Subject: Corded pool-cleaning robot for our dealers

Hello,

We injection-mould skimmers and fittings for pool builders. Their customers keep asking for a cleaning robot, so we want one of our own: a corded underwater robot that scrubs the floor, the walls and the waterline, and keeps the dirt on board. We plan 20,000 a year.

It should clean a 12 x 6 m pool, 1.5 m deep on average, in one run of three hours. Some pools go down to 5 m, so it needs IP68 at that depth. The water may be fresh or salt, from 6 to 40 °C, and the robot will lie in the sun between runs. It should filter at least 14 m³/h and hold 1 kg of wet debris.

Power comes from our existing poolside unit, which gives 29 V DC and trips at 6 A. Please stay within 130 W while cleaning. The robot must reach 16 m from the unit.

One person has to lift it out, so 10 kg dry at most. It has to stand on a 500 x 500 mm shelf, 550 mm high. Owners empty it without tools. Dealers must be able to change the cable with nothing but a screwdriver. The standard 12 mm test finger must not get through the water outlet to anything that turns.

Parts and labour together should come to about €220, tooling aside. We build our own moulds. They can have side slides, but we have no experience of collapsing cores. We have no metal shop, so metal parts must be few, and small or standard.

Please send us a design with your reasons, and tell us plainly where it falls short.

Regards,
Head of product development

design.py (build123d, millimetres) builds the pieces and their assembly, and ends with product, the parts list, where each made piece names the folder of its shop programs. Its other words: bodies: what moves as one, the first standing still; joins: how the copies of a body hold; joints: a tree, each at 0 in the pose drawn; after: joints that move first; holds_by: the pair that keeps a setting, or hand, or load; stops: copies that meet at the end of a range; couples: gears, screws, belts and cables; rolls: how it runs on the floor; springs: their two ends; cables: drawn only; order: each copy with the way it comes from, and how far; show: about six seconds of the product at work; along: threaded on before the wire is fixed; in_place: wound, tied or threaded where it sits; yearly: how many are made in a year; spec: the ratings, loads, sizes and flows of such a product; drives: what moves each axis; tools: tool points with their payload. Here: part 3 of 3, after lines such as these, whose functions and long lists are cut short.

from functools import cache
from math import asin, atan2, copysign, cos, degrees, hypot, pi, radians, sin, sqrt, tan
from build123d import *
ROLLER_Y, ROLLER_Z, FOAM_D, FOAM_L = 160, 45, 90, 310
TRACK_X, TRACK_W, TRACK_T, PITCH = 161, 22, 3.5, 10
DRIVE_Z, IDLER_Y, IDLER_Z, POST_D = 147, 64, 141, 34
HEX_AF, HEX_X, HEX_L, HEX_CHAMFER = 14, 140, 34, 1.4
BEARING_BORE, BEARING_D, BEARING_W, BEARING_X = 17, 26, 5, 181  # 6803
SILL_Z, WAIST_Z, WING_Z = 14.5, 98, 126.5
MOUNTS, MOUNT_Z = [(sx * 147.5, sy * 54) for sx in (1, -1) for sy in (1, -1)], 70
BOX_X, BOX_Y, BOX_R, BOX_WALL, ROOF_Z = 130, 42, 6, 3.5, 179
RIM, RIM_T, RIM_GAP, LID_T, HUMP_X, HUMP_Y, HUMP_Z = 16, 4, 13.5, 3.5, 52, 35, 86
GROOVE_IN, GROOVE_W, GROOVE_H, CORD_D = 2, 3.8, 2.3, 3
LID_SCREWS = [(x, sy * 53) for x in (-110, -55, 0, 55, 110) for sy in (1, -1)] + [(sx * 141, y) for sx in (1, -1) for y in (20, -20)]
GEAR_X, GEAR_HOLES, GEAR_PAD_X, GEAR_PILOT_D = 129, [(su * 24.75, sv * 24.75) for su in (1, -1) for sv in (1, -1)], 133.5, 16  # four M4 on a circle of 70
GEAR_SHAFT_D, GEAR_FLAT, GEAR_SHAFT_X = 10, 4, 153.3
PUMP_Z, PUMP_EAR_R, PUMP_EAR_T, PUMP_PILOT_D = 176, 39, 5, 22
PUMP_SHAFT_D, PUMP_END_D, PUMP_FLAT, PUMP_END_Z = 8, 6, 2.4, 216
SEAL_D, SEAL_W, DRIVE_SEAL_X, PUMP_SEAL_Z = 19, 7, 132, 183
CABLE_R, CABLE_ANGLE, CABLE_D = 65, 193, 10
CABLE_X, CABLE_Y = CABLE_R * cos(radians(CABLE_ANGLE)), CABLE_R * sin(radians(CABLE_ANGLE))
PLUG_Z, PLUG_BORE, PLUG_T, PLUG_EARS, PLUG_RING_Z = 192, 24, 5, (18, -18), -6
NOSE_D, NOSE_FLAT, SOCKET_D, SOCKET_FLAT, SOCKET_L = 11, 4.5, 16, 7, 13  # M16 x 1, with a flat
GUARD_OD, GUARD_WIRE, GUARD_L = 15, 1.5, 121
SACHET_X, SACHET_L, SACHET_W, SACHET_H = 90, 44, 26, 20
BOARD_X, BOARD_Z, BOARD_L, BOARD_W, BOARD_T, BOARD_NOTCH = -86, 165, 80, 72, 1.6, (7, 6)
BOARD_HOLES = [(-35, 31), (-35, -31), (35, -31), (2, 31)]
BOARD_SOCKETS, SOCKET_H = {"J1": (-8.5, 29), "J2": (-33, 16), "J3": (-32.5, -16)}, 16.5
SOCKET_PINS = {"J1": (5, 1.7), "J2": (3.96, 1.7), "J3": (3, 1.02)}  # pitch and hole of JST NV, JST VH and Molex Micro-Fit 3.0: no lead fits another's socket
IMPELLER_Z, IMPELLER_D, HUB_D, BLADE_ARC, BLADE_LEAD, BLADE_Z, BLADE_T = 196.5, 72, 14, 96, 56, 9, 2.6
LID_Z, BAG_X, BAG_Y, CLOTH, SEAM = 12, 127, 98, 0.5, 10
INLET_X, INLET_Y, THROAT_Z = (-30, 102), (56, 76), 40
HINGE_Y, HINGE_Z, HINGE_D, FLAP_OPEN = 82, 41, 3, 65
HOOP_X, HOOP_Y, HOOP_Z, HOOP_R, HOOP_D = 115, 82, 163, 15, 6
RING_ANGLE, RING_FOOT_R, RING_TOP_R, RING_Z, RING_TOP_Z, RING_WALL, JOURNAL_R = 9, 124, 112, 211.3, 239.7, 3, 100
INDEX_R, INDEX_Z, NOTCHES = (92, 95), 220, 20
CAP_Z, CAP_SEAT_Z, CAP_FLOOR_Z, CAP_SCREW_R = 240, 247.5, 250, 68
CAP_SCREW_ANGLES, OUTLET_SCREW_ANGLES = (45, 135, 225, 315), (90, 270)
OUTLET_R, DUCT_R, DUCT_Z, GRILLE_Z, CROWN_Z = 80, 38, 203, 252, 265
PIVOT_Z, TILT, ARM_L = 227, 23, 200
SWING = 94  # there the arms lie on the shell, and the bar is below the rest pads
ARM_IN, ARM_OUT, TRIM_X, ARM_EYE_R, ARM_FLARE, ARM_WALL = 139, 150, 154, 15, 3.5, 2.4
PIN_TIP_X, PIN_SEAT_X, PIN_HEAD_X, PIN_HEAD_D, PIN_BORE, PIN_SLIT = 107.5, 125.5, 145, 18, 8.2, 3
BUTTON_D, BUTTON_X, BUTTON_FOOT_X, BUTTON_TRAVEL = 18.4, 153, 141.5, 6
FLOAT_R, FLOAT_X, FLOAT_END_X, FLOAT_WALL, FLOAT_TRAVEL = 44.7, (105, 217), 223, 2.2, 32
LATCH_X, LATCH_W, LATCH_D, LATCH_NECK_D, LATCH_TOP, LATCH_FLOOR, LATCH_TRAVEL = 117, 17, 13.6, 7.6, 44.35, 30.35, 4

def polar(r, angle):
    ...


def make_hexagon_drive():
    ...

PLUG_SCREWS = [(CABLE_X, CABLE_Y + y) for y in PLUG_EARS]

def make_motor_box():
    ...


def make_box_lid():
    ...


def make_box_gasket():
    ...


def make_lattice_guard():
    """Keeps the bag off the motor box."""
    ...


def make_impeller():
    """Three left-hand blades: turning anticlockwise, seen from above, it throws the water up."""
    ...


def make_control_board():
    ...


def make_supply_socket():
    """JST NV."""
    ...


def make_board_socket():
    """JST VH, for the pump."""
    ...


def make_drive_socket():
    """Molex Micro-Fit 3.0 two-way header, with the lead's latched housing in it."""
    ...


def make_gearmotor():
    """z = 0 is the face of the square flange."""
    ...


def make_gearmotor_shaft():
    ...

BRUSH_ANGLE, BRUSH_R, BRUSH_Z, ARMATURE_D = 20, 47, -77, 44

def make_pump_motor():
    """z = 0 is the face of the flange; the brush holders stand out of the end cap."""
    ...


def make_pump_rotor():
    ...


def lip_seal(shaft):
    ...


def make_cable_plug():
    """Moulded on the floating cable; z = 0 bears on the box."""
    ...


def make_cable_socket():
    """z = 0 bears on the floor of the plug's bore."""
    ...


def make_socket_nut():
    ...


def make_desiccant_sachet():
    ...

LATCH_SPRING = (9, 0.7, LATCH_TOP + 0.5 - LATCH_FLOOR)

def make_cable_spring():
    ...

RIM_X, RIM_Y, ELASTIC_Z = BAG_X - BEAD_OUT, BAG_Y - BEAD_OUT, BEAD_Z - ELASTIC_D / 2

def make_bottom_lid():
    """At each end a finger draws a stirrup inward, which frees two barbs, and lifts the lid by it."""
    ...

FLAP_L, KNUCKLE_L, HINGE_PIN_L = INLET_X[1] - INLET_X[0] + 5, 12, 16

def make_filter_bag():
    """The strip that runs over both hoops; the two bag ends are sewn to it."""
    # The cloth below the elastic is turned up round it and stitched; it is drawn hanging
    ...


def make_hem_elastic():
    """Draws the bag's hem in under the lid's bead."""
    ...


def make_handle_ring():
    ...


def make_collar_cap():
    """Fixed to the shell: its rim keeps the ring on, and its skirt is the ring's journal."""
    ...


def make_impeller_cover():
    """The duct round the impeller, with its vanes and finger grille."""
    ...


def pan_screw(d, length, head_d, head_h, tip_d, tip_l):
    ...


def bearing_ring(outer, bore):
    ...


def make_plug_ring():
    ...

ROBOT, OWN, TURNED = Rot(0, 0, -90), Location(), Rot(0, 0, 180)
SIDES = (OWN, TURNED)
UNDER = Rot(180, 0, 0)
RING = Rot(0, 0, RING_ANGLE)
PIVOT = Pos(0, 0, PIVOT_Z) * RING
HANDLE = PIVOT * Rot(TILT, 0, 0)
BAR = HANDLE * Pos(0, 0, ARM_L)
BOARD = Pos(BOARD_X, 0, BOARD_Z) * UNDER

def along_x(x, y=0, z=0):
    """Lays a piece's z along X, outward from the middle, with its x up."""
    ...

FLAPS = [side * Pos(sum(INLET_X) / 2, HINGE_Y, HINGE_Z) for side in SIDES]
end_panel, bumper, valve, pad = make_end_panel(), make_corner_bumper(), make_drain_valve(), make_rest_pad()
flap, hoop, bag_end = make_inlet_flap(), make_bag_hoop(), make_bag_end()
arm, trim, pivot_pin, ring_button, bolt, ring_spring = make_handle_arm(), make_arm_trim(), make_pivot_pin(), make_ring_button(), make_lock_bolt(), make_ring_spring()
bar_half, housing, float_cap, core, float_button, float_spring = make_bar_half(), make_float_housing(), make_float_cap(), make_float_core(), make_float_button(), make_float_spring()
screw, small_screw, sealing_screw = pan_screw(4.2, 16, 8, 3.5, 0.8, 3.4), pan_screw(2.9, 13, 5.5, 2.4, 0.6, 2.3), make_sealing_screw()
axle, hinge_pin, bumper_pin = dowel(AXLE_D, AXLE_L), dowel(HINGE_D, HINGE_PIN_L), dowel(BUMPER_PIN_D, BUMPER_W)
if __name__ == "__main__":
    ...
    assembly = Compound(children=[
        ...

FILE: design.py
        along_x(BEARING_X, 0, DRIVE_Z) * bearing_ring(BEARING_D, 20),  # Pulley bearing outer-1
        along_x(BEARING_X, 0, DRIVE_Z) * bearing_ring(19.9, BEARING_BORE),  # Pulley bearing inner-1
        along_x(HEX_X, 0, DRIVE_Z) * make_hexagon_drive(),  # Hexagon drive-1
        OWN * make_motor_box(),  # Motor box-1
        OWN * make_box_lid(),  # Box lid-1
        Pos(0, 0, WAIST_Z + GROOVE_H / 2) * make_box_gasket(),  # Box gasket-1
        *[Pos(x, y, WAIST_Z - LID_T) * UNDER * screw for x, y in LID_SCREWS],  # Box screw
        *[Pos(x, y, WAIST_Z + RIM_T) * screw for x, y in MOUNTS],  # Mount screw
        along_x(GEAR_X, 0, DRIVE_Z) * make_gearmotor(),  # Gearmotor-1
        along_x(GEAR_X, 0, DRIVE_Z) * make_gearmotor_shaft(),  # Gearmotor shaft-1
        *[along_x(GEAR_PAD_X, y, DRIVE_Z + z) * sealing_screw for y, z in GEAR_HOLES],  # Sealing screw
        along_x(DRIVE_SEAL_X, 0, DRIVE_Z) * lip_seal(GEAR_SHAFT_D),  # Drive seal-1
        Pos(0, 0, PUMP_Z) * make_pump_motor(),  # Pump motor-1
        Pos(0, 0, PUMP_Z) * make_pump_rotor(),  # Pump rotor-1
        *[Pos(*polar(PUMP_EAR_R, a), PUMP_Z - PUMP_EAR_T) * UNDER * screw for a in range(45, 360, 90)],  # Pump screw
        Pos(0, 0, PUMP_SEAL_Z) * lip_seal(PUMP_SHAFT_D),  # Pump seal-1
        Pos(0, 0, IMPELLER_Z) * make_impeller(),  # Impeller-1
        Pos(0, 0, PUMP_END_Z + 3) * pan_screw(3, 10, 5.6, 2.4, 2.3, 0.4),  # Impeller screw-1
        BOARD * make_control_board(),  # Control board-1
        BOARD * Pos(*BOARD_SOCKETS["J1"], BOARD_T) * make_supply_socket(),  # Supply socket-1
        BOARD * Pos(*BOARD_SOCKETS["J2"], BOARD_T) * make_board_socket(),  # Board socket-1
        BOARD * Pos(*BOARD_SOCKETS["J3"], BOARD_T) * make_drive_socket(),  # Drive socket-1
        *[BOARD * Pos(x, y, BOARD_T) * small_screw for x, y in BOARD_HOLES],  # Board screw
        Pos(SACHET_X, 0, WAIST_Z) * make_desiccant_sachet(),  # Desiccant sachet-1
        Pos(CABLE_X, CABLE_Y, ROOF_Z) * make_cable_socket(),  # Cable socket-1
        Pos(CABLE_X, CABLE_Y, PUMP_Z) * UNDER * make_socket_nut(),  # Socket nut-1
        Pos(CABLE_X, CABLE_Y, PLUG_Z) * make_cable_plug(),  # Cable plug-1
        Pos(CABLE_X, CABLE_Y, PLUG_Z + PLUG_RING_Z) * make_plug_ring(),  # Plug O-ring-1
        *[Pos(x, y, PLUG_Z + PLUG_T) * screw for x, y in PLUG_SCREWS],  # Plug screw
        Pos(CABLE_X, CABLE_Y, PLUG_Z + PLUG_T) * make_cable_spring(),  # Cable spring-1
        OWN * make_lattice_guard(),  # Lattice guard-1
        *[Pos(x, y, MOUNT_Z - 3) * UNDER * screw for x, y in MOUNTS],  # Guard screw
        OWN * make_bottom_lid(),  # Bottom lid-1
        *[place * flap for place in FLAPS],  # Inlet flap
        *[place * end * along_x(FLAP_L / 2 - 10) * hinge_pin for place in FLAPS for end in SIDES],  # Flap pin
        *[side * Pos(0, HOOP_Y) * hoop for side in SIDES],  # Bag hoop
        OWN * make_filter_bag(),  # Filter bag-1
        *[side * Plane.YZ.offset(BAG_X).location * bag_end for side in SIDES],  # Bag end
        Pos(0, 0, ELASTIC_Z) * make_hem_elastic(),  # Hem elastic-1
        RING * make_handle_ring(),  # Handle ring-1
        OWN * make_collar_cap(),  # Collar cap-1
        *[Pos(*polar(CAP_SCREW_R, a), CAP_FLOOR_Z) * screw for a in CAP_SCREW_ANGLES],  # Cap screw
        *[Pos(0, 0, CAP_SEAT_Z) * Rot(0, 0, a) * pad for a in range(45, 360, 90)],  # Rest pad
        OWN * make_impeller_cover(),  # Impeller cover-1
        *[Pos(*polar(CAP_SCREW_R, a), CAP_FLOOR_Z + 2.5) * screw for a in OUTLET_SCREW_ANGLES],  # Outlet screw
        *[PIVOT * side * pivot_pin for side in SIDES],  # Pivot pin
        *[PIVOT * side * Plane.XZ.location * bolt for side in SIDES],  # Lock bolt
        *[PIVOT * side * along_x(PIN_SEAT_X) * ring_spring for side in SIDES],  # Ring spring
        *[PIVOT * side * along_x(0) * ring_button for side in SIDES],  # Ring button
        *[HANDLE * side * arm for side in SIDES],  # Handle arm
        *[HANDLE * side * trim for side in SIDES],  # Arm trim
        *[BAR * side * bar_half for side in SIDES],  # Bar half
        *[BAR * side * housing for side in SIDES],  # Float housing
        *[BAR * side * core for side in SIDES],  # Float core
        *[BAR * side * along_x(FLOAT_X[1]) * float_cap for side in SIDES],  # Float cap
        *[BAR * side * Pos(LATCH_X, 0) * float_button for side in SIDES],  # Float button
        *[BAR * side * Pos(LATCH_X, 0, LATCH_FLOOR) * float_spring for side in SIDES],  # Float spring
    ])
    assembly.location = ROBOT


def copies(name, *numbers):
    """One number: that many copies. Several: just those."""
    return [f"{name}-{n}" for n in (range(1, numbers[0] + 1) if len(numbers) == 1 else numbers)]


def made(name, material, finish, **more):
    return {name: {"folder": name.lower().replace(" ", "_"), "material": material, "finish": finish, **more}}


def point(place, x=0, y=0, z=0):
    return [round(v, 4) for v in (ROBOT * place * Pos(x, y, z)).position]


def way(place, x=0, y=0, z=0):
    return [round(v, 6) for v in (ROBOT * place * Pos(x, y, z)).position - (ROBOT * place).position]


def put(names, direction, travel):
    return {"put": [names] if isinstance(names, str) else names, "from": direction, "travel": travel}


GREY, BLUE, WHITE, BLACK = "#c9ced9 plastic", "#14a0e6 plastic", "#f0efe8 plastic", "#1a1c20 plastic"
A4 = {"material": "stainless steel 316", "finish": "stainless steel"}
GEARMOTOR = "DC gear motor 24 V 25 W, 3000 rpm geared 50:1, 3 N m, 60 mm square flange, suppressed, with thermal cut-out"
PUMP_MOTOR = "brushed DC pump motor 24 V 60 W, 2800 rpm, 0.2 N m, two 608 bearings, suppressed, with thermal cut-out"
BEARING = "ball bearing S6803-2RS, 17 x 26 x 5, stainless 316, two contact seals"
UP, DOWN, RIGHT, LEFT, AHEAD = way(OWN, z=1), way(OWN, z=-1), way(OWN, 1), way(OWN, -1), way(OWN, y=-1)
ENDS = ((1, "right", OWN), (2, "left", TURNED))
ROLLERS = ((1, "front", -ROLLER_Y), (2, "rear", ROLLER_Y))
SOCKETS = ["Supply socket-1", "Board socket-1", "Drive socket-1"]
BRUSH_X, BRUSH_Y = polar(BRUSH_R - 4, BRUSH_ANGLE)
BRUSH_TOP = PUMP_Z + BRUSH_Z + 5


def cable(d, colour, *route):
    return {"d": d, "finish": f"{colour} plastic", "through": [["body", point(OWN, *at), way(OWN, *heading)] for at, heading in route]}


def lead(colour, socket, pole, *route):
    """A wire of 1 mm2 (0.75 to the gearmotor) along route, and up into one pole of a socket on the board."""
    x, y = BOARD_SOCKETS[socket]
    return cable(1.8 if socket == "J3" else 2.2, colour, *route, ((BOARD_X + x + pole * SOCKET_PINS[socket][0] / 2, -y, BOARD_Z - BOARD_T - SOCKET_H), (0, 0, 1)))


product = {
    "name": "Robotic pool cleaner (underwater, tracked, corded)",
    "yearly": 20000,
    "pieces": {
        **made("Chassis", "ABS", WHITE), **made("Upper shell", "ASA", GREY), **made("End panel", "ASA", GREY), **made("Right cover", "ASA", GREY), **made("Left cover", "ASA", GREY),
        **made("Corner bumper", "rubber EPDM", "black rubber"), **made("Drain valve", "rubber EPDM", "black rubber"), **made("Rest pad", "rubber EPDM", "black rubber"),
        **made("Foam sleeve", "foam", "#f2f3f0 plastic"),  # open-cell PVA sponge
        **made("Roller tube", "PVC", WHITE), **made("Roller wheel", "acetal (POM)", WHITE), **made("Wheel flange", "acetal (POM)", WHITE), **made("Roller bush", "acetal (POM)", WHITE),
        **made("Drive track", "TPU", "#d9dcdf plastic"), **made("Plain track", "TPU", "#d9dcdf plastic"),
        **made("Idler", "acetal (POM)", WHITE), **made("Drive pulley", "acetal (POM)", WHITE), **made("Pulley flange", "acetal (POM)", WHITE),
        **made("Hexagon drive", "stainless steel 316", "stainless steel"),
        **made("Motor box", "PP-GF30", BLACK), **made("Box lid", "PP-GF30", BLACK), **made("Box gasket", "rubber NBR", "black rubber"),
        **made("Impeller", "PP-GF30", "#ecd27a plastic"), **made("Control board", "FR4", "green"), **made("Lattice guard", "PP", "#9aa0a6 plastic"),
        **made("Bottom lid", "ABS", WHITE), **made("Inlet flap", "ABS", WHITE), **made("Bag hoop", "PP-GF30", BLACK),
        **made("Filter bag", "fabric", "white fabric"), **made("Bag end", "fabric", "white fabric"),
        **made("Handle ring", "ASA", BLUE), **made("Collar cap", "ASA", GREY), **made("Impeller cover", "ASA", GREY),
        **made("Pivot pin", "acetal (POM)", BLACK), **made("Lock bolt", "acetal (POM)", BLACK), **made("Ring button", "acetal (POM)", BLACK),
        **made("Handle arm", "ASA", GREY), **made("Arm trim", "ASA", BLUE), **made("Bar half", "ASA", GREY),
        **made("Float housing", "ASA", GREY), **made("Float cap", "ASA", GREY), **made("Float button", "acetal (POM)", GREY),
        **made("Float core", "foam", "#8b9099 plastic"), **made("Side float", "foam", "#8b9099 plastic"),  # closed-cell bead foam
        **made("Cable spring", "stainless steel 316", "stainless steel"), **made("Ring spring", "stainless steel 316", "stainless steel"), **made("Float spring", "stainless steel 316", "stainless steel"),
        "Gearmotor": {"bought": GEARMOTOR, "finish": "dark grey paint", "material": "steel", "grams": 1160,
                      "threads": [{"male": False, "d": 4, "pitch": 0.7, "from": [u, v, 0], "to": [u, v, -8]} for u, v in GEAR_HOLES]},
        "Gearmotor shaft": {"bought": GEARMOTOR, "grams": 68, **A4},
        "Pump motor": {"bought": PUMP_MOTOR, "finish": "dark grey paint", "material": "steel", "grams": 950},
        "Pump rotor": {"bought": PUMP_MOTOR, "grams": 450, **A4,
                       "threads": [{"male": False, "d": 3, "pitch": 0.5, "from": [0, 0, PUMP_END_Z - PUMP_Z], "to": [0, 0, PUMP_END_Z - PUMP_Z - 10]}]},
        "Drive seal": {"bought": "twin-lip shaft seal 10 x 19 x 7, NBR, stainless 316 spring", "finish": "black rubber", "material": "rubber NBR", "grams": 3},
        "Pump seal": {"bought": "twin-lip shaft seal 8 x 19 x 7, NBR, stainless 316 spring", "finish": "black rubber", "material": "rubber NBR", "grams": 3},
        "Pulley bearing outer": {"bought": BEARING, "grams": 5, **A4}, "Pulley bearing inner": {"bought": BEARING, "grams": 3, **A4},
        "Cable plug": {"bought": "IP68 two-pole plug 30 V 10 A, glass-filled, strain relief for 500 N, moulded on 18 m of floating cable 2 x 1.5 mm2", "finish": WHITE, "material": "PBT-GF30", "grams": 25},
        "Cable socket": {"bought": "two-pole panel socket 30 V 10 A, M16 x 1 with a flat, with two leads", "finish": BLACK, "material": "PA6", "grams": 6,
                         "threads": [{"male": True, "d": SOCKET_D, "pitch": 1, "from": [0, 0, -1], "to": [0, 0, -SOCKET_L]}]},
        "Socket nut": {"bought": "ISO4035 M16x1", **A4},
        "Hem elastic": {"bought": "braided elastic cord 3 mm, sewn into a loop of 700 mm", "finish": "white fabric", "material": "fabric", "grams": 7},
        "Plug O-ring": {"bought": "ORING 20x2.5", "material": "rubber NBR"},
        "Board socket": {"bought": "JST VH two-way keyed connector 10 A, header and housing", "finish": WHITE, "material": "PA6", "grams": 2},
        "Supply socket": {"bought": "JST NV two-way keyed connector 10 A, header and housing", "finish": WHITE, "material": "PA6", "grams": 2},
        "Drive socket": {"bought": "Molex Micro-Fit 3.0 two-way latched connector 5 A, header and housing", "finish": BLACK, "material": "PA6", "grams": 1},
        "Desiccant sachet": {"bought": "silica gel sachet 15 g", "finish": "#c99a62 paint", "material": "card", "grams": 15},
        "Roller pin": {"bought": "ISO2338 8x40", **A4},
        "Flap pin": {"bought": "grooved pin ISO 8745, 3 x 16, A4", "grams": 0.9, **A4}, "Bumper pin": {"bought": "centre-grooved pin ISO 8742, 4 x 12, A4", "grams": 1.2, **A4},
        **{f"{name} screw": {"bought": "TAPPING 4.2x16", **A4} for name in ("Shell", "Side", "Box", "Mount", "Pump", "Guard", "Cap", "Outlet", "Plug")},
        "Board screw": {"bought": "TAPPING 2.9x13", **A4},
        "Sealing screw": {"bought": "self-sealing shoulder screw M4, shoulder 5 x 4.5, 12 long, A4, captive NBR ring, locking patch", "grams": 3, **A4,
                          "threads": [{"male": True, "d": 4, "pitch": 0.7, "from": [0, 0, GEAR_X - GEAR_PAD_X], "to": [0, 0, -12]}]},
        "Impeller screw": {"bought": "pan head screw M3 x 10, A4, locking patch", "grams": 0.9, **A4,
                           "threads": [{"male": True, "d": 3, "pitch": 0.5, "from": [0, 0, 0], "to": [0, 0, -10]}]},
    },

    "bodies": {
        "body": ["Chassis-1"],
        **{f"{end} roller": [f"Foam sleeve-{n}", f"Roller tube-{n}", *(c for name in ("Roller wheel", "Wheel flange", "Roller pin") for c in copies(name, 2 * n - 1, 2 * n))] for n, end, _ in ROLLERS},
        **{f"{end} idler": [f"Idler-{n}"] for n, end, _ in ROLLERS},
        "pulley": ["Gearmotor shaft-1", "Hexagon drive-1", "Drive pulley-1", "Pulley flange-1", "Pulley bearing outer-1"],
        "impeller": ["Pump rotor-1", "Impeller-1", "Impeller screw-1"],
        "ring": ["Handle ring-1", *copies("Pivot pin", 2), *copies("Ring spring", 2)],
        "handle": [*copies("Handle arm", 2), *copies("Arm trim", 2), *copies("Bar half", 2)],
        **{f"{side} ring button": [f"Ring button-{n}", f"Lock bolt-{n}"] for n, side, _ in ENDS},
        **{f"{side} float": [f"Float housing-{n}", f"Float core-{n}", f"Float cap-{n}", f"Float spring-{n}"] for n, side, _ in ENDS},
        **{f"{side} float button": [f"Float button-{n}"] for n, side, _ in ENDS},
        **{f"{side} flap": [f"Inlet flap-{n}", *copies("Flap pin", 2 * n - 1, 2 * n)] for n, side, _ in ENDS},
    },
    "joins": [
        *([f"Bumper pin-{n}", other, "press"] for n in (1, 2) for other in ("Right cover-1", f"Corner bumper-{n}")),
        *([f"Drain valve-{n}", "Chassis-1", "snap"] for n in range(1, 5)),
        *([f"Rest pad-{n}", "Collar cap-1", "snap"] for n in range(1, 5)),
        *([f"Roller wheel-{n}", other, "press"] for n in range(1, 5) for other in (f"Roller tube-{(n + 1) // 2}", f"Roller pin-{n}")),
        *([f"Wheel flange-{n}", f"Roller wheel-{n}", "weld"] for n in range(1, 5)),  # plastics are welded by ultrasound, but for the bands
        *([f"Flap pin-{n}", f"Inlet flap-{(n + 1) // 2}", "press"] for n in range(1, 5)),
        *([socket, "Control board-1", "solder"] for socket in SOCKETS),
        ["Pulley flange-1", "Drive pulley-1", "weld"], ["Pulley bearing outer-1", "Pulley flange-1", "press"],
        ["Drive seal-1", "Motor box-1", "press"], ["Pump seal-1", "Motor box-1", "press"], ["Hem elastic-1", "Filter bag-1", "sew"],
        ["Cable spring-1", "Cable plug-1", "press"],  # screwed on by its own coils
        ["Bottom lid-1", "Chassis-1", "snap"], ["Bar half-1", "Bar half-2", "weld"],
        *(join for n in (1, 2) for join in (
            [f"Bag hoop-{n}", "Bottom lid-1", "press"],  # its sprung legs grip the sockets, and the bag holds it down
            [f"Foam sleeve-{n}", f"Roller tube-{n}", "press"], [f"Bag end-{n}", "Filter bag-1", "sew"], ["Hem elastic-1", f"Bag end-{n}", "sew"], ["Filter bag-1", f"Bag hoop-{n}", "rests"],
            [f"Pivot pin-{n}", "Handle ring-1", "snap"], [f"Ring button-{n}", f"Lock bolt-{n}", "snap"], [f"Float cap-{n}", f"Float housing-{n}", "weld"],
            [f"Handle arm-{n}", f"Arm trim-{n}", "weld"], [f"Arm trim-{n}", "Bar half-1", "weld"], [f"Arm trim-{n}", "Bar half-2", "weld"])),  # solvent welds the bands to the bar, and the arms' ends to the bands
    ],
    "joints": [
        {"name": "drive", "type": "hinge", "on": "body", "moves": "pulley", "at": point(OWN, TRACK_X, 0, DRIVE_Z), "axis": RIGHT},
        *({"name": f"{end} roller", "type": "hinge", "on": "body", "moves": f"{end} roller", "at": point(OWN, 0, y, ROLLER_Z), "axis": RIGHT} for _, end, y in ROLLERS),
        *({"name": f"{end} idler", "type": "hinge", "on": "body", "moves": f"{end} idler", "at": point(OWN, TRACK_X, copysign(IDLER_Y, y), IDLER_Z), "axis": RIGHT} for _, end, y in ROLLERS),
        {"name": "impeller", "type": "hinge", "on": "body", "moves": "impeller", "at": [0, 0, PUMP_Z], "axis": UP},
        {"name": "ring", "type": "hinge", "on": "body", "moves": "ring", "at": [0, 0, RING_TOP_Z], "axis": UP,
         "after": {"right ring button": BUTTON_TRAVEL, "left ring button": BUTTON_TRAVEL}, "holds_by": ["Lock bolt-1", "Upper shell-1"]},
        {"name": "handle", "type": "hinge", "on": "ring", "moves": "handle", "at": point(PIVOT), "axis": way(PIVOT, 1), "range": [-SWING - TILT, SWING - TILT],
         "holds_by": "posed"},  # buoyancy holds it up under water; in air it falls to its stop
        *(joint for n, side, turn in ENDS for joint in (
            {"name": f"{side} ring button", "type": "slide", "on": "ring", "moves": f"{side} ring button", "at": point(PIVOT * turn, BUTTON_FOOT_X), "axis": way(PIVOT * turn, -1), "range": [0, BUTTON_TRAVEL]},
            {"name": f"{side} float", "type": "slide", "on": "handle", "moves": f"{side} float", "at": point(BAR * turn, ARM_IN), "axis": way(BAR * turn, -1), "range": [0, FLOAT_TRAVEL],
             "after": {f"{side} float button": LATCH_TRAVEL}, "holds_by": [f"Float button-{n}", "Bar half-1"]},
            {"name": f"{side} float button", "type": "slide", "on": f"{side} float", "moves": f"{side} float button", "at": point(BAR * turn, LATCH_X, 0, LATCH_TOP), "axis": way(BAR, z=-1), "range": [0, LATCH_TRAVEL]},
            {"name": f"{side} flap", "type": "hinge", "on": "body", "moves": f"{side} flap", "at": point(FLAPS[n - 1]), "axis": way(turn, -1), "range": [0, FLAP_OPEN], "holds_by": "load"})),
    ],
    "stops": [
        *({"joint": "handle", "at": end - TILT, "between": ["Handle arm-1", "Upper shell-1"]} for end in (SWING, -SWING)),
        *(stop for n, side, _ in ENDS for stop in (
            {"joint": f"{side} ring button", "at": 0, "between": [f"Lock bolt-{n}", f"Pivot pin-{n}"]},
            {"joint": f"{side} ring button", "at": BUTTON_TRAVEL, "between": [f"Ring button-{n}", f"Pivot pin-{n}"]},
            *({"joint": f"{side} float", "at": at, "between": [f"Float housing-{n}", "Bar half-1"]} for at in (0, FLOAT_TRAVEL)),
            {"joint": f"{side} float button", "at": 0, "between": [f"Float button-{n}", "Bar half-1"]},
            {"joint": f"{side} float button", "at": LATCH_TRAVEL, "between": [f"Float button-{n}", f"Float housing-{n}"]},
            *({"joint": f"{side} flap", "at": at, "between": [f"Inlet flap-{n}", "Bottom lid-1"]} for at in (0, FLAP_OPEN)))),
    ],
    "couples": [
        {"follows": "front roller", "drive": "drive", "between": ["Roller wheel-1", "Drive pulley-1"], "belt": "Drive track-1"},
        {"follows": "rear roller", "drive": "drive", "between": ["Roller wheel-3", "Drive pulley-1"], "belt": "Drive track-1"},
        {"follows": "rear roller", "drive": "front roller", "between": ["Roller wheel-4", "Roller wheel-2"], "belt": "Plain track-1"},
        *({"follows": f"{end} idler", "drive": "drive", "between": [f"Idler-{n}", "Drive pulley-1"], "belt": "Drive track-1", "crossed": True} for n, end, _ in ROLLERS),
    ],
    "rolls": {"along": AHEAD, "wheels": [["front roller", "Foam sleeve-1"], ["rear roller", "Foam sleeve-2"]], "driven_by": "front roller"},
    "drives": [
        {"joint": "drive", "by": ["Gearmotor-1", "Gearmotor shaft-1"], "rated": 3, "peak": 6, "speed": 360},  # the motor's own peak; the board's cap holds it to 3.4
        {"joint": "impeller", "by": ["Pump motor-1", "Pump rotor-1"], "rated": 0.2, "peak": 0.5, "speed": 16800},
    ],
    "tools": [{"on": "Bottom lid-1", "at": [0, 0, SILL_Z], "payload_kg": 1}],  # wet debris in the bag
    "springs": [spring for n, side, turn in ENDS for spring in (
        {"copy": f"Ring spring-{n}", "from": ["ring", point(PIVOT * turn, PIN_SEAT_X)], "to": [f"{side} ring button", point(PIVOT * turn, BUTTON_FOOT_X)]},
        {"copy": f"Float spring-{n}", "from": [f"{side} float", point(BAR * turn, LATCH_X, 0, LATCH_FLOOR)], "to": [f"{side} float button", point(BAR * turn, LATCH_X, 0, LATCH_FLOOR + LATCH_SPRING[2])]})],
    # Supply: 29 V DC from the poolside unit (left out; it trips at 6 A, and its switch is the stop, which cuts both drives) by the floating cable, its plug, the socket and two leads to J1.
    # 29 V rail, 5 A fuse: pump motor, 3.2 A, by the MOSFET Q1 and the leads at J2; gearmotor, 1.4 A and capped at 1.6 A, by the bridge U3 and the leads at J3. Each has a shunt and a thermal cut-out.
    # 5 V rail, 20 mA, from U1: the gate driver U5, and by U4 3.3 V for the controller U2 and the tilt sensor U6, all on the board. There are no brakes or encoders.
    "cables": [
        cable(CABLE_D, "#1553b8", ((CABLE_X, CABLE_Y, PLUG_Z + 23), (0, 0, 1)), ((CABLE_X, CABLE_Y, PLUG_Z + PLUG_T + GUARD_L), (0, 0, 1)),
              ((-58, -12, 355), (0.4, 0.2, 0.9)), ((-36, 6, 420), (0.3, 0.3, 0.9))),  # the rest of its 18 m floats free and is left out
        *(lead(colour, "J1", pole, ((CABLE_X + 2 * pole, CABLE_Y, ROOF_Z - SOCKET_L), (0, 0, -1)), ((CABLE_X + 2 * pole, CABLE_Y - 2, 143), (0, 0, -1)), ((-82, -24 + 2 * pole, 131 + 2 * pole), (-1, 0, 0)))
          for colour, pole in (("red", -1), ("black", 1))),
        lead("red", "J2", -1, ((-BRUSH_X, -BRUSH_Y, BRUSH_TOP), (0, 0, 1)), ((-60, -16, 116), (-1, 0, 0)), ((-105, -16, 120), (-1, 0, 0))),
        lead("black", "J2", 1, ((BRUSH_X, BRUSH_Y, BRUSH_TOP), (0, 0, 1)), ((30, 28, 113), (-0.8, 0.6, 0)), ((0, 36, 113), (-1, 0, 0)), ((-60, 10, 116), (-0.9, -0.4, 0)), ((-103, -11, 124), (-0.9, -0.3, 0.3))),
        *(lead(colour, "J3", pole, ((GEAR_X - 87, 18, DRIVE_Z + 2 * pole), (-1, 0, 0)), ((24, 29, DRIVE_Z + 2 * pole - 6), (-0.7, 0.7, -0.2)), ((0, 36, 136 + 2 * pole), (-1, 0, 0)), ((-100, 18, 128 + 2 * pole), (-1, 0, 0)))
          for colour, pole in (("red", -1), ("white", 1))),
    ],
    "order": [
        put("Chassis-1", UP, 10),
        *(put(copies("Drain valve", 2 * n - 1, 2 * n), way(turn, 1), 60) for n, _, turn in ENDS),
        {"group": "motor unit", "steps": [
            put("Motor box-1", UP, 10), put("Pump seal-1", UP, 15), put("Drive seal-1", RIGHT, 20), put("Cable socket-1", UP, 30), put("Socket nut-1", DOWN, 85),
            {"put": ["Gearmotor-1", "Gearmotor shaft-1"], "path": [way(OWN, -70), way(OWN, z=-100)]}, put(copies("Sealing screw", 4), RIGHT, 25),
            put(["Pump motor-1", "Pump rotor-1"], DOWN, 130), put(copies("Pump screw", 4), DOWN, 100),
            {"group": "board", "steps": [put("Control board-1", DOWN, 10), put(SOCKETS, DOWN, 10)]},
            put("@board", DOWN, 80), put(copies("Board screw", 4), DOWN, 90),
            {"group": "lid", "steps": [put("Box lid-1", UP, 10), put("Desiccant sachet-1", UP, 15)]},
            put("Box gasket-1", DOWN, 20), put("@lid", DOWN, 25), put(copies("Box screw", len(LID_SCREWS)), DOWN, 35),
            put("Impeller-1", UP, 30), put("Impeller screw-1", UP, 20)]},
        put("@motor unit", UP, 130), put(copies("Mount screw", 4), UP, 120),
        put("Lattice guard-1", DOWN, 80), put(copies("Guard screw", 4), DOWN, 75),
        put("Hexagon drive-1", RIGHT, 60),
        {"group": "pulley", "steps": [put("Drive pulley-1", RIGHT, 10), put("Pulley flange-1", RIGHT, 15), put(["Pulley bearing outer-1", "Pulley bearing inner-1"], RIGHT, 15)]},
        put("@pulley", RIGHT, 50), put(copies("Idler", 2), RIGHT, 45),
        *({"group": f"{end} roller", "steps": [put(f"Roller tube-{n}", UP, 10), put(f"Foam sleeve-{n}", RIGHT, 320),
                                               *(put(f"{name}-{2 * n - 2 + k}", way(turn, 1), 45) for k, _, turn in ENDS for name in ("Roller wheel", "Wheel flange", "Roller pin"))]} for n, end, _ in ROLLERS),
        put("@front roller", DOWN, 90), put("@rear roller", DOWN, 90),
        {"put": ["Drive track-1"], "in_place": "wound"}, {"put": ["Plain track-1"], "in_place": "wound"},  # endless belts, looped over the wheels while the rollers are still free
        put(copies("Roller bush", 1, 3), RIGHT, 20), put(copies("Roller bush", 2, 4), LEFT, 20),
        put(copies("End panel", 2), UP, 110), put("Upper shell-1", UP, 210), put(copies("Shell screw", 4), UP, 50), put("Side float-1", RIGHT, 50),
        {"group": "right cover", "steps": [put("Right cover-1", UP, 10), put(copies("Corner bumper", 2), DOWN, 30), put(copies("Bumper pin", 2), RIGHT, 20)]},
        put("@right cover", RIGHT, 40), put(copies("Side screw", 1, 2), RIGHT, 35), put("Left cover-1", LEFT, 40), put(copies("Side screw", 3, 4), LEFT, 35),
        *({"group": f"{side} float", "steps": [put(f"Float housing-{n}", UP, 10), put(f"Float core-{n}", way(BAR * turn, 1), 110), put(f"Float cap-{n}", way(BAR * turn, 1), 15),
                                               put(f"Float spring-{n}", way(BAR, z=1), 25), put(f"Float button-{n}", way(BAR, z=1), 20)]} for n, side, turn in ENDS),
        *({"group": f"{side} arm", "steps": [put(f"Arm trim-{n}", UP, 10), put(f"Handle arm-{n}", way(BAR * turn, -1), 20)]} for n, side, turn in ENDS),
        {"group": "handle", "steps": [put("Bar half-1", UP, 10), *(put(f"@{side} float", way(BAR, y=1), 60) for _, side, _ in ENDS), put("Bar half-2", way(BAR, y=1), 60),
                                      *(put(f"@{side} arm", way(BAR * turn, 1), 90) for _, side, turn in ENDS)]},
        {"group": "ring", "steps": [put("Handle ring-1", UP, 10), put("@handle", way(BAR, z=1), 60),
                                    *(step for n, _, turn in ENDS for step in (put(f"Pivot pin-{n}", way(RING * turn, 1), 60), put(f"Lock bolt-{n}", way(RING * turn, -1), 75),
                                                                               put(f"Ring spring-{n}", way(RING * turn, 1), 40), put(f"Ring button-{n}", way(RING * turn, 1), 25)))]},
        put("@ring", UP, 60), {"put": ["Collar cap-1"], "path": [way(OWN, z=25), way(OWN, y=300)]}, put(copies("Cap screw", 4), UP, 30), put(copies("Rest pad", 4), UP, 20),
        {"group": "plug", "steps": [put("Cable plug-1", UP, 10), put("Plug O-ring-1", DOWN, 30), put("Cable spring-1", UP, 30)]},
        {"put": ["@plug"], "path": [way(OWN, z=100), way(OWN, y=250)]}, put(copies("Plug screw", 2), UP, 85),
        {"put": ["Impeller cover-1"], "path": [way(OWN, z=70), way(OWN, *polar(-25, CABLE_ANGLE)), way(OWN, y=250)]}, put(copies("Outlet screw", 2), UP, 30),
        {"group": "bag", "steps": [put("Filter bag-1", UP, 10), *(put(f"Bag end-{n}", way(turn, 1), 10) for n, _, turn in ENDS), put("Hem elastic-1", DOWN, 15)]},
        {"group": "filter", "steps": [put("Bottom lid-1", UP, 10), put(copies("Inlet flap", 2), UP, 30), put(copies("Flap pin", 1, 4), RIGHT, 17), put(copies("Flap pin", 2, 3), LEFT, 17),
                                      put(copies("Bag hoop", 2), UP, 60), put("@bag", UP, 160)]},
        put("@filter", DOWN, 175),
    ],
    "show": [
        {"move": {"right ring button": BUTTON_TRAVEL, "left ring button": BUTTON_TRAVEL, "right float button": LATCH_TRAVEL, "left float button": LATCH_TRAVEL}, "seconds": 0.3},
        {"move": {"ring": -360 / NOTCHES, "right float": FLOAT_TRAVEL, "left float": FLOAT_TRAVEL}, "seconds": 0.5},
        {"move": {"right float": 0, "left float": 0}, "seconds": 0.4},
        {"move": {"right ring button": 0, "left ring button": 0, "right float button": 0, "left float button": 0}, "seconds": 0.2},
        {"move": {"impeller": 720, "right flap": 55, "left flap": 55, "handle": -TILT}, "seconds": 0.7},
        {"move": {"drive": 480, "impeller": 3600, "handle": -TILT - 35}, "seconds": 1.8, "steady": True},
        {"move": {"drive": 0, "impeller": 6480, "handle": 45 - TILT}, "seconds": 1.8, "steady": True},
        {"move": {"impeller": 7200, "right flap": 0, "left flap": 0, "handle": 0}, "seconds": 0.6},
    ],
    "spec": {
        "grams": 9000,
        "size": [2 * ROLLER_Y + FOAM_D, None, None], "volts": 29, "watts": 130, "ip": 68, "depth_m": 5, "use": "outdoor, wet, salt pool", "celsius": [6, 40], "rpm": 2800,
        "ambient": 70,
        "flows": [{"of": "water", "bar": 0.02, "in": point(OWN, sum(INLET_X) / 2, sum(INLET_Y) / 2, SILL_Z + 5), "out": point(OWN, 24, 0, CROWN_Z - 8), "open": {"right flap": FLAP_OPEN, "left flap": FLAP_OPEN}}],
    },
}
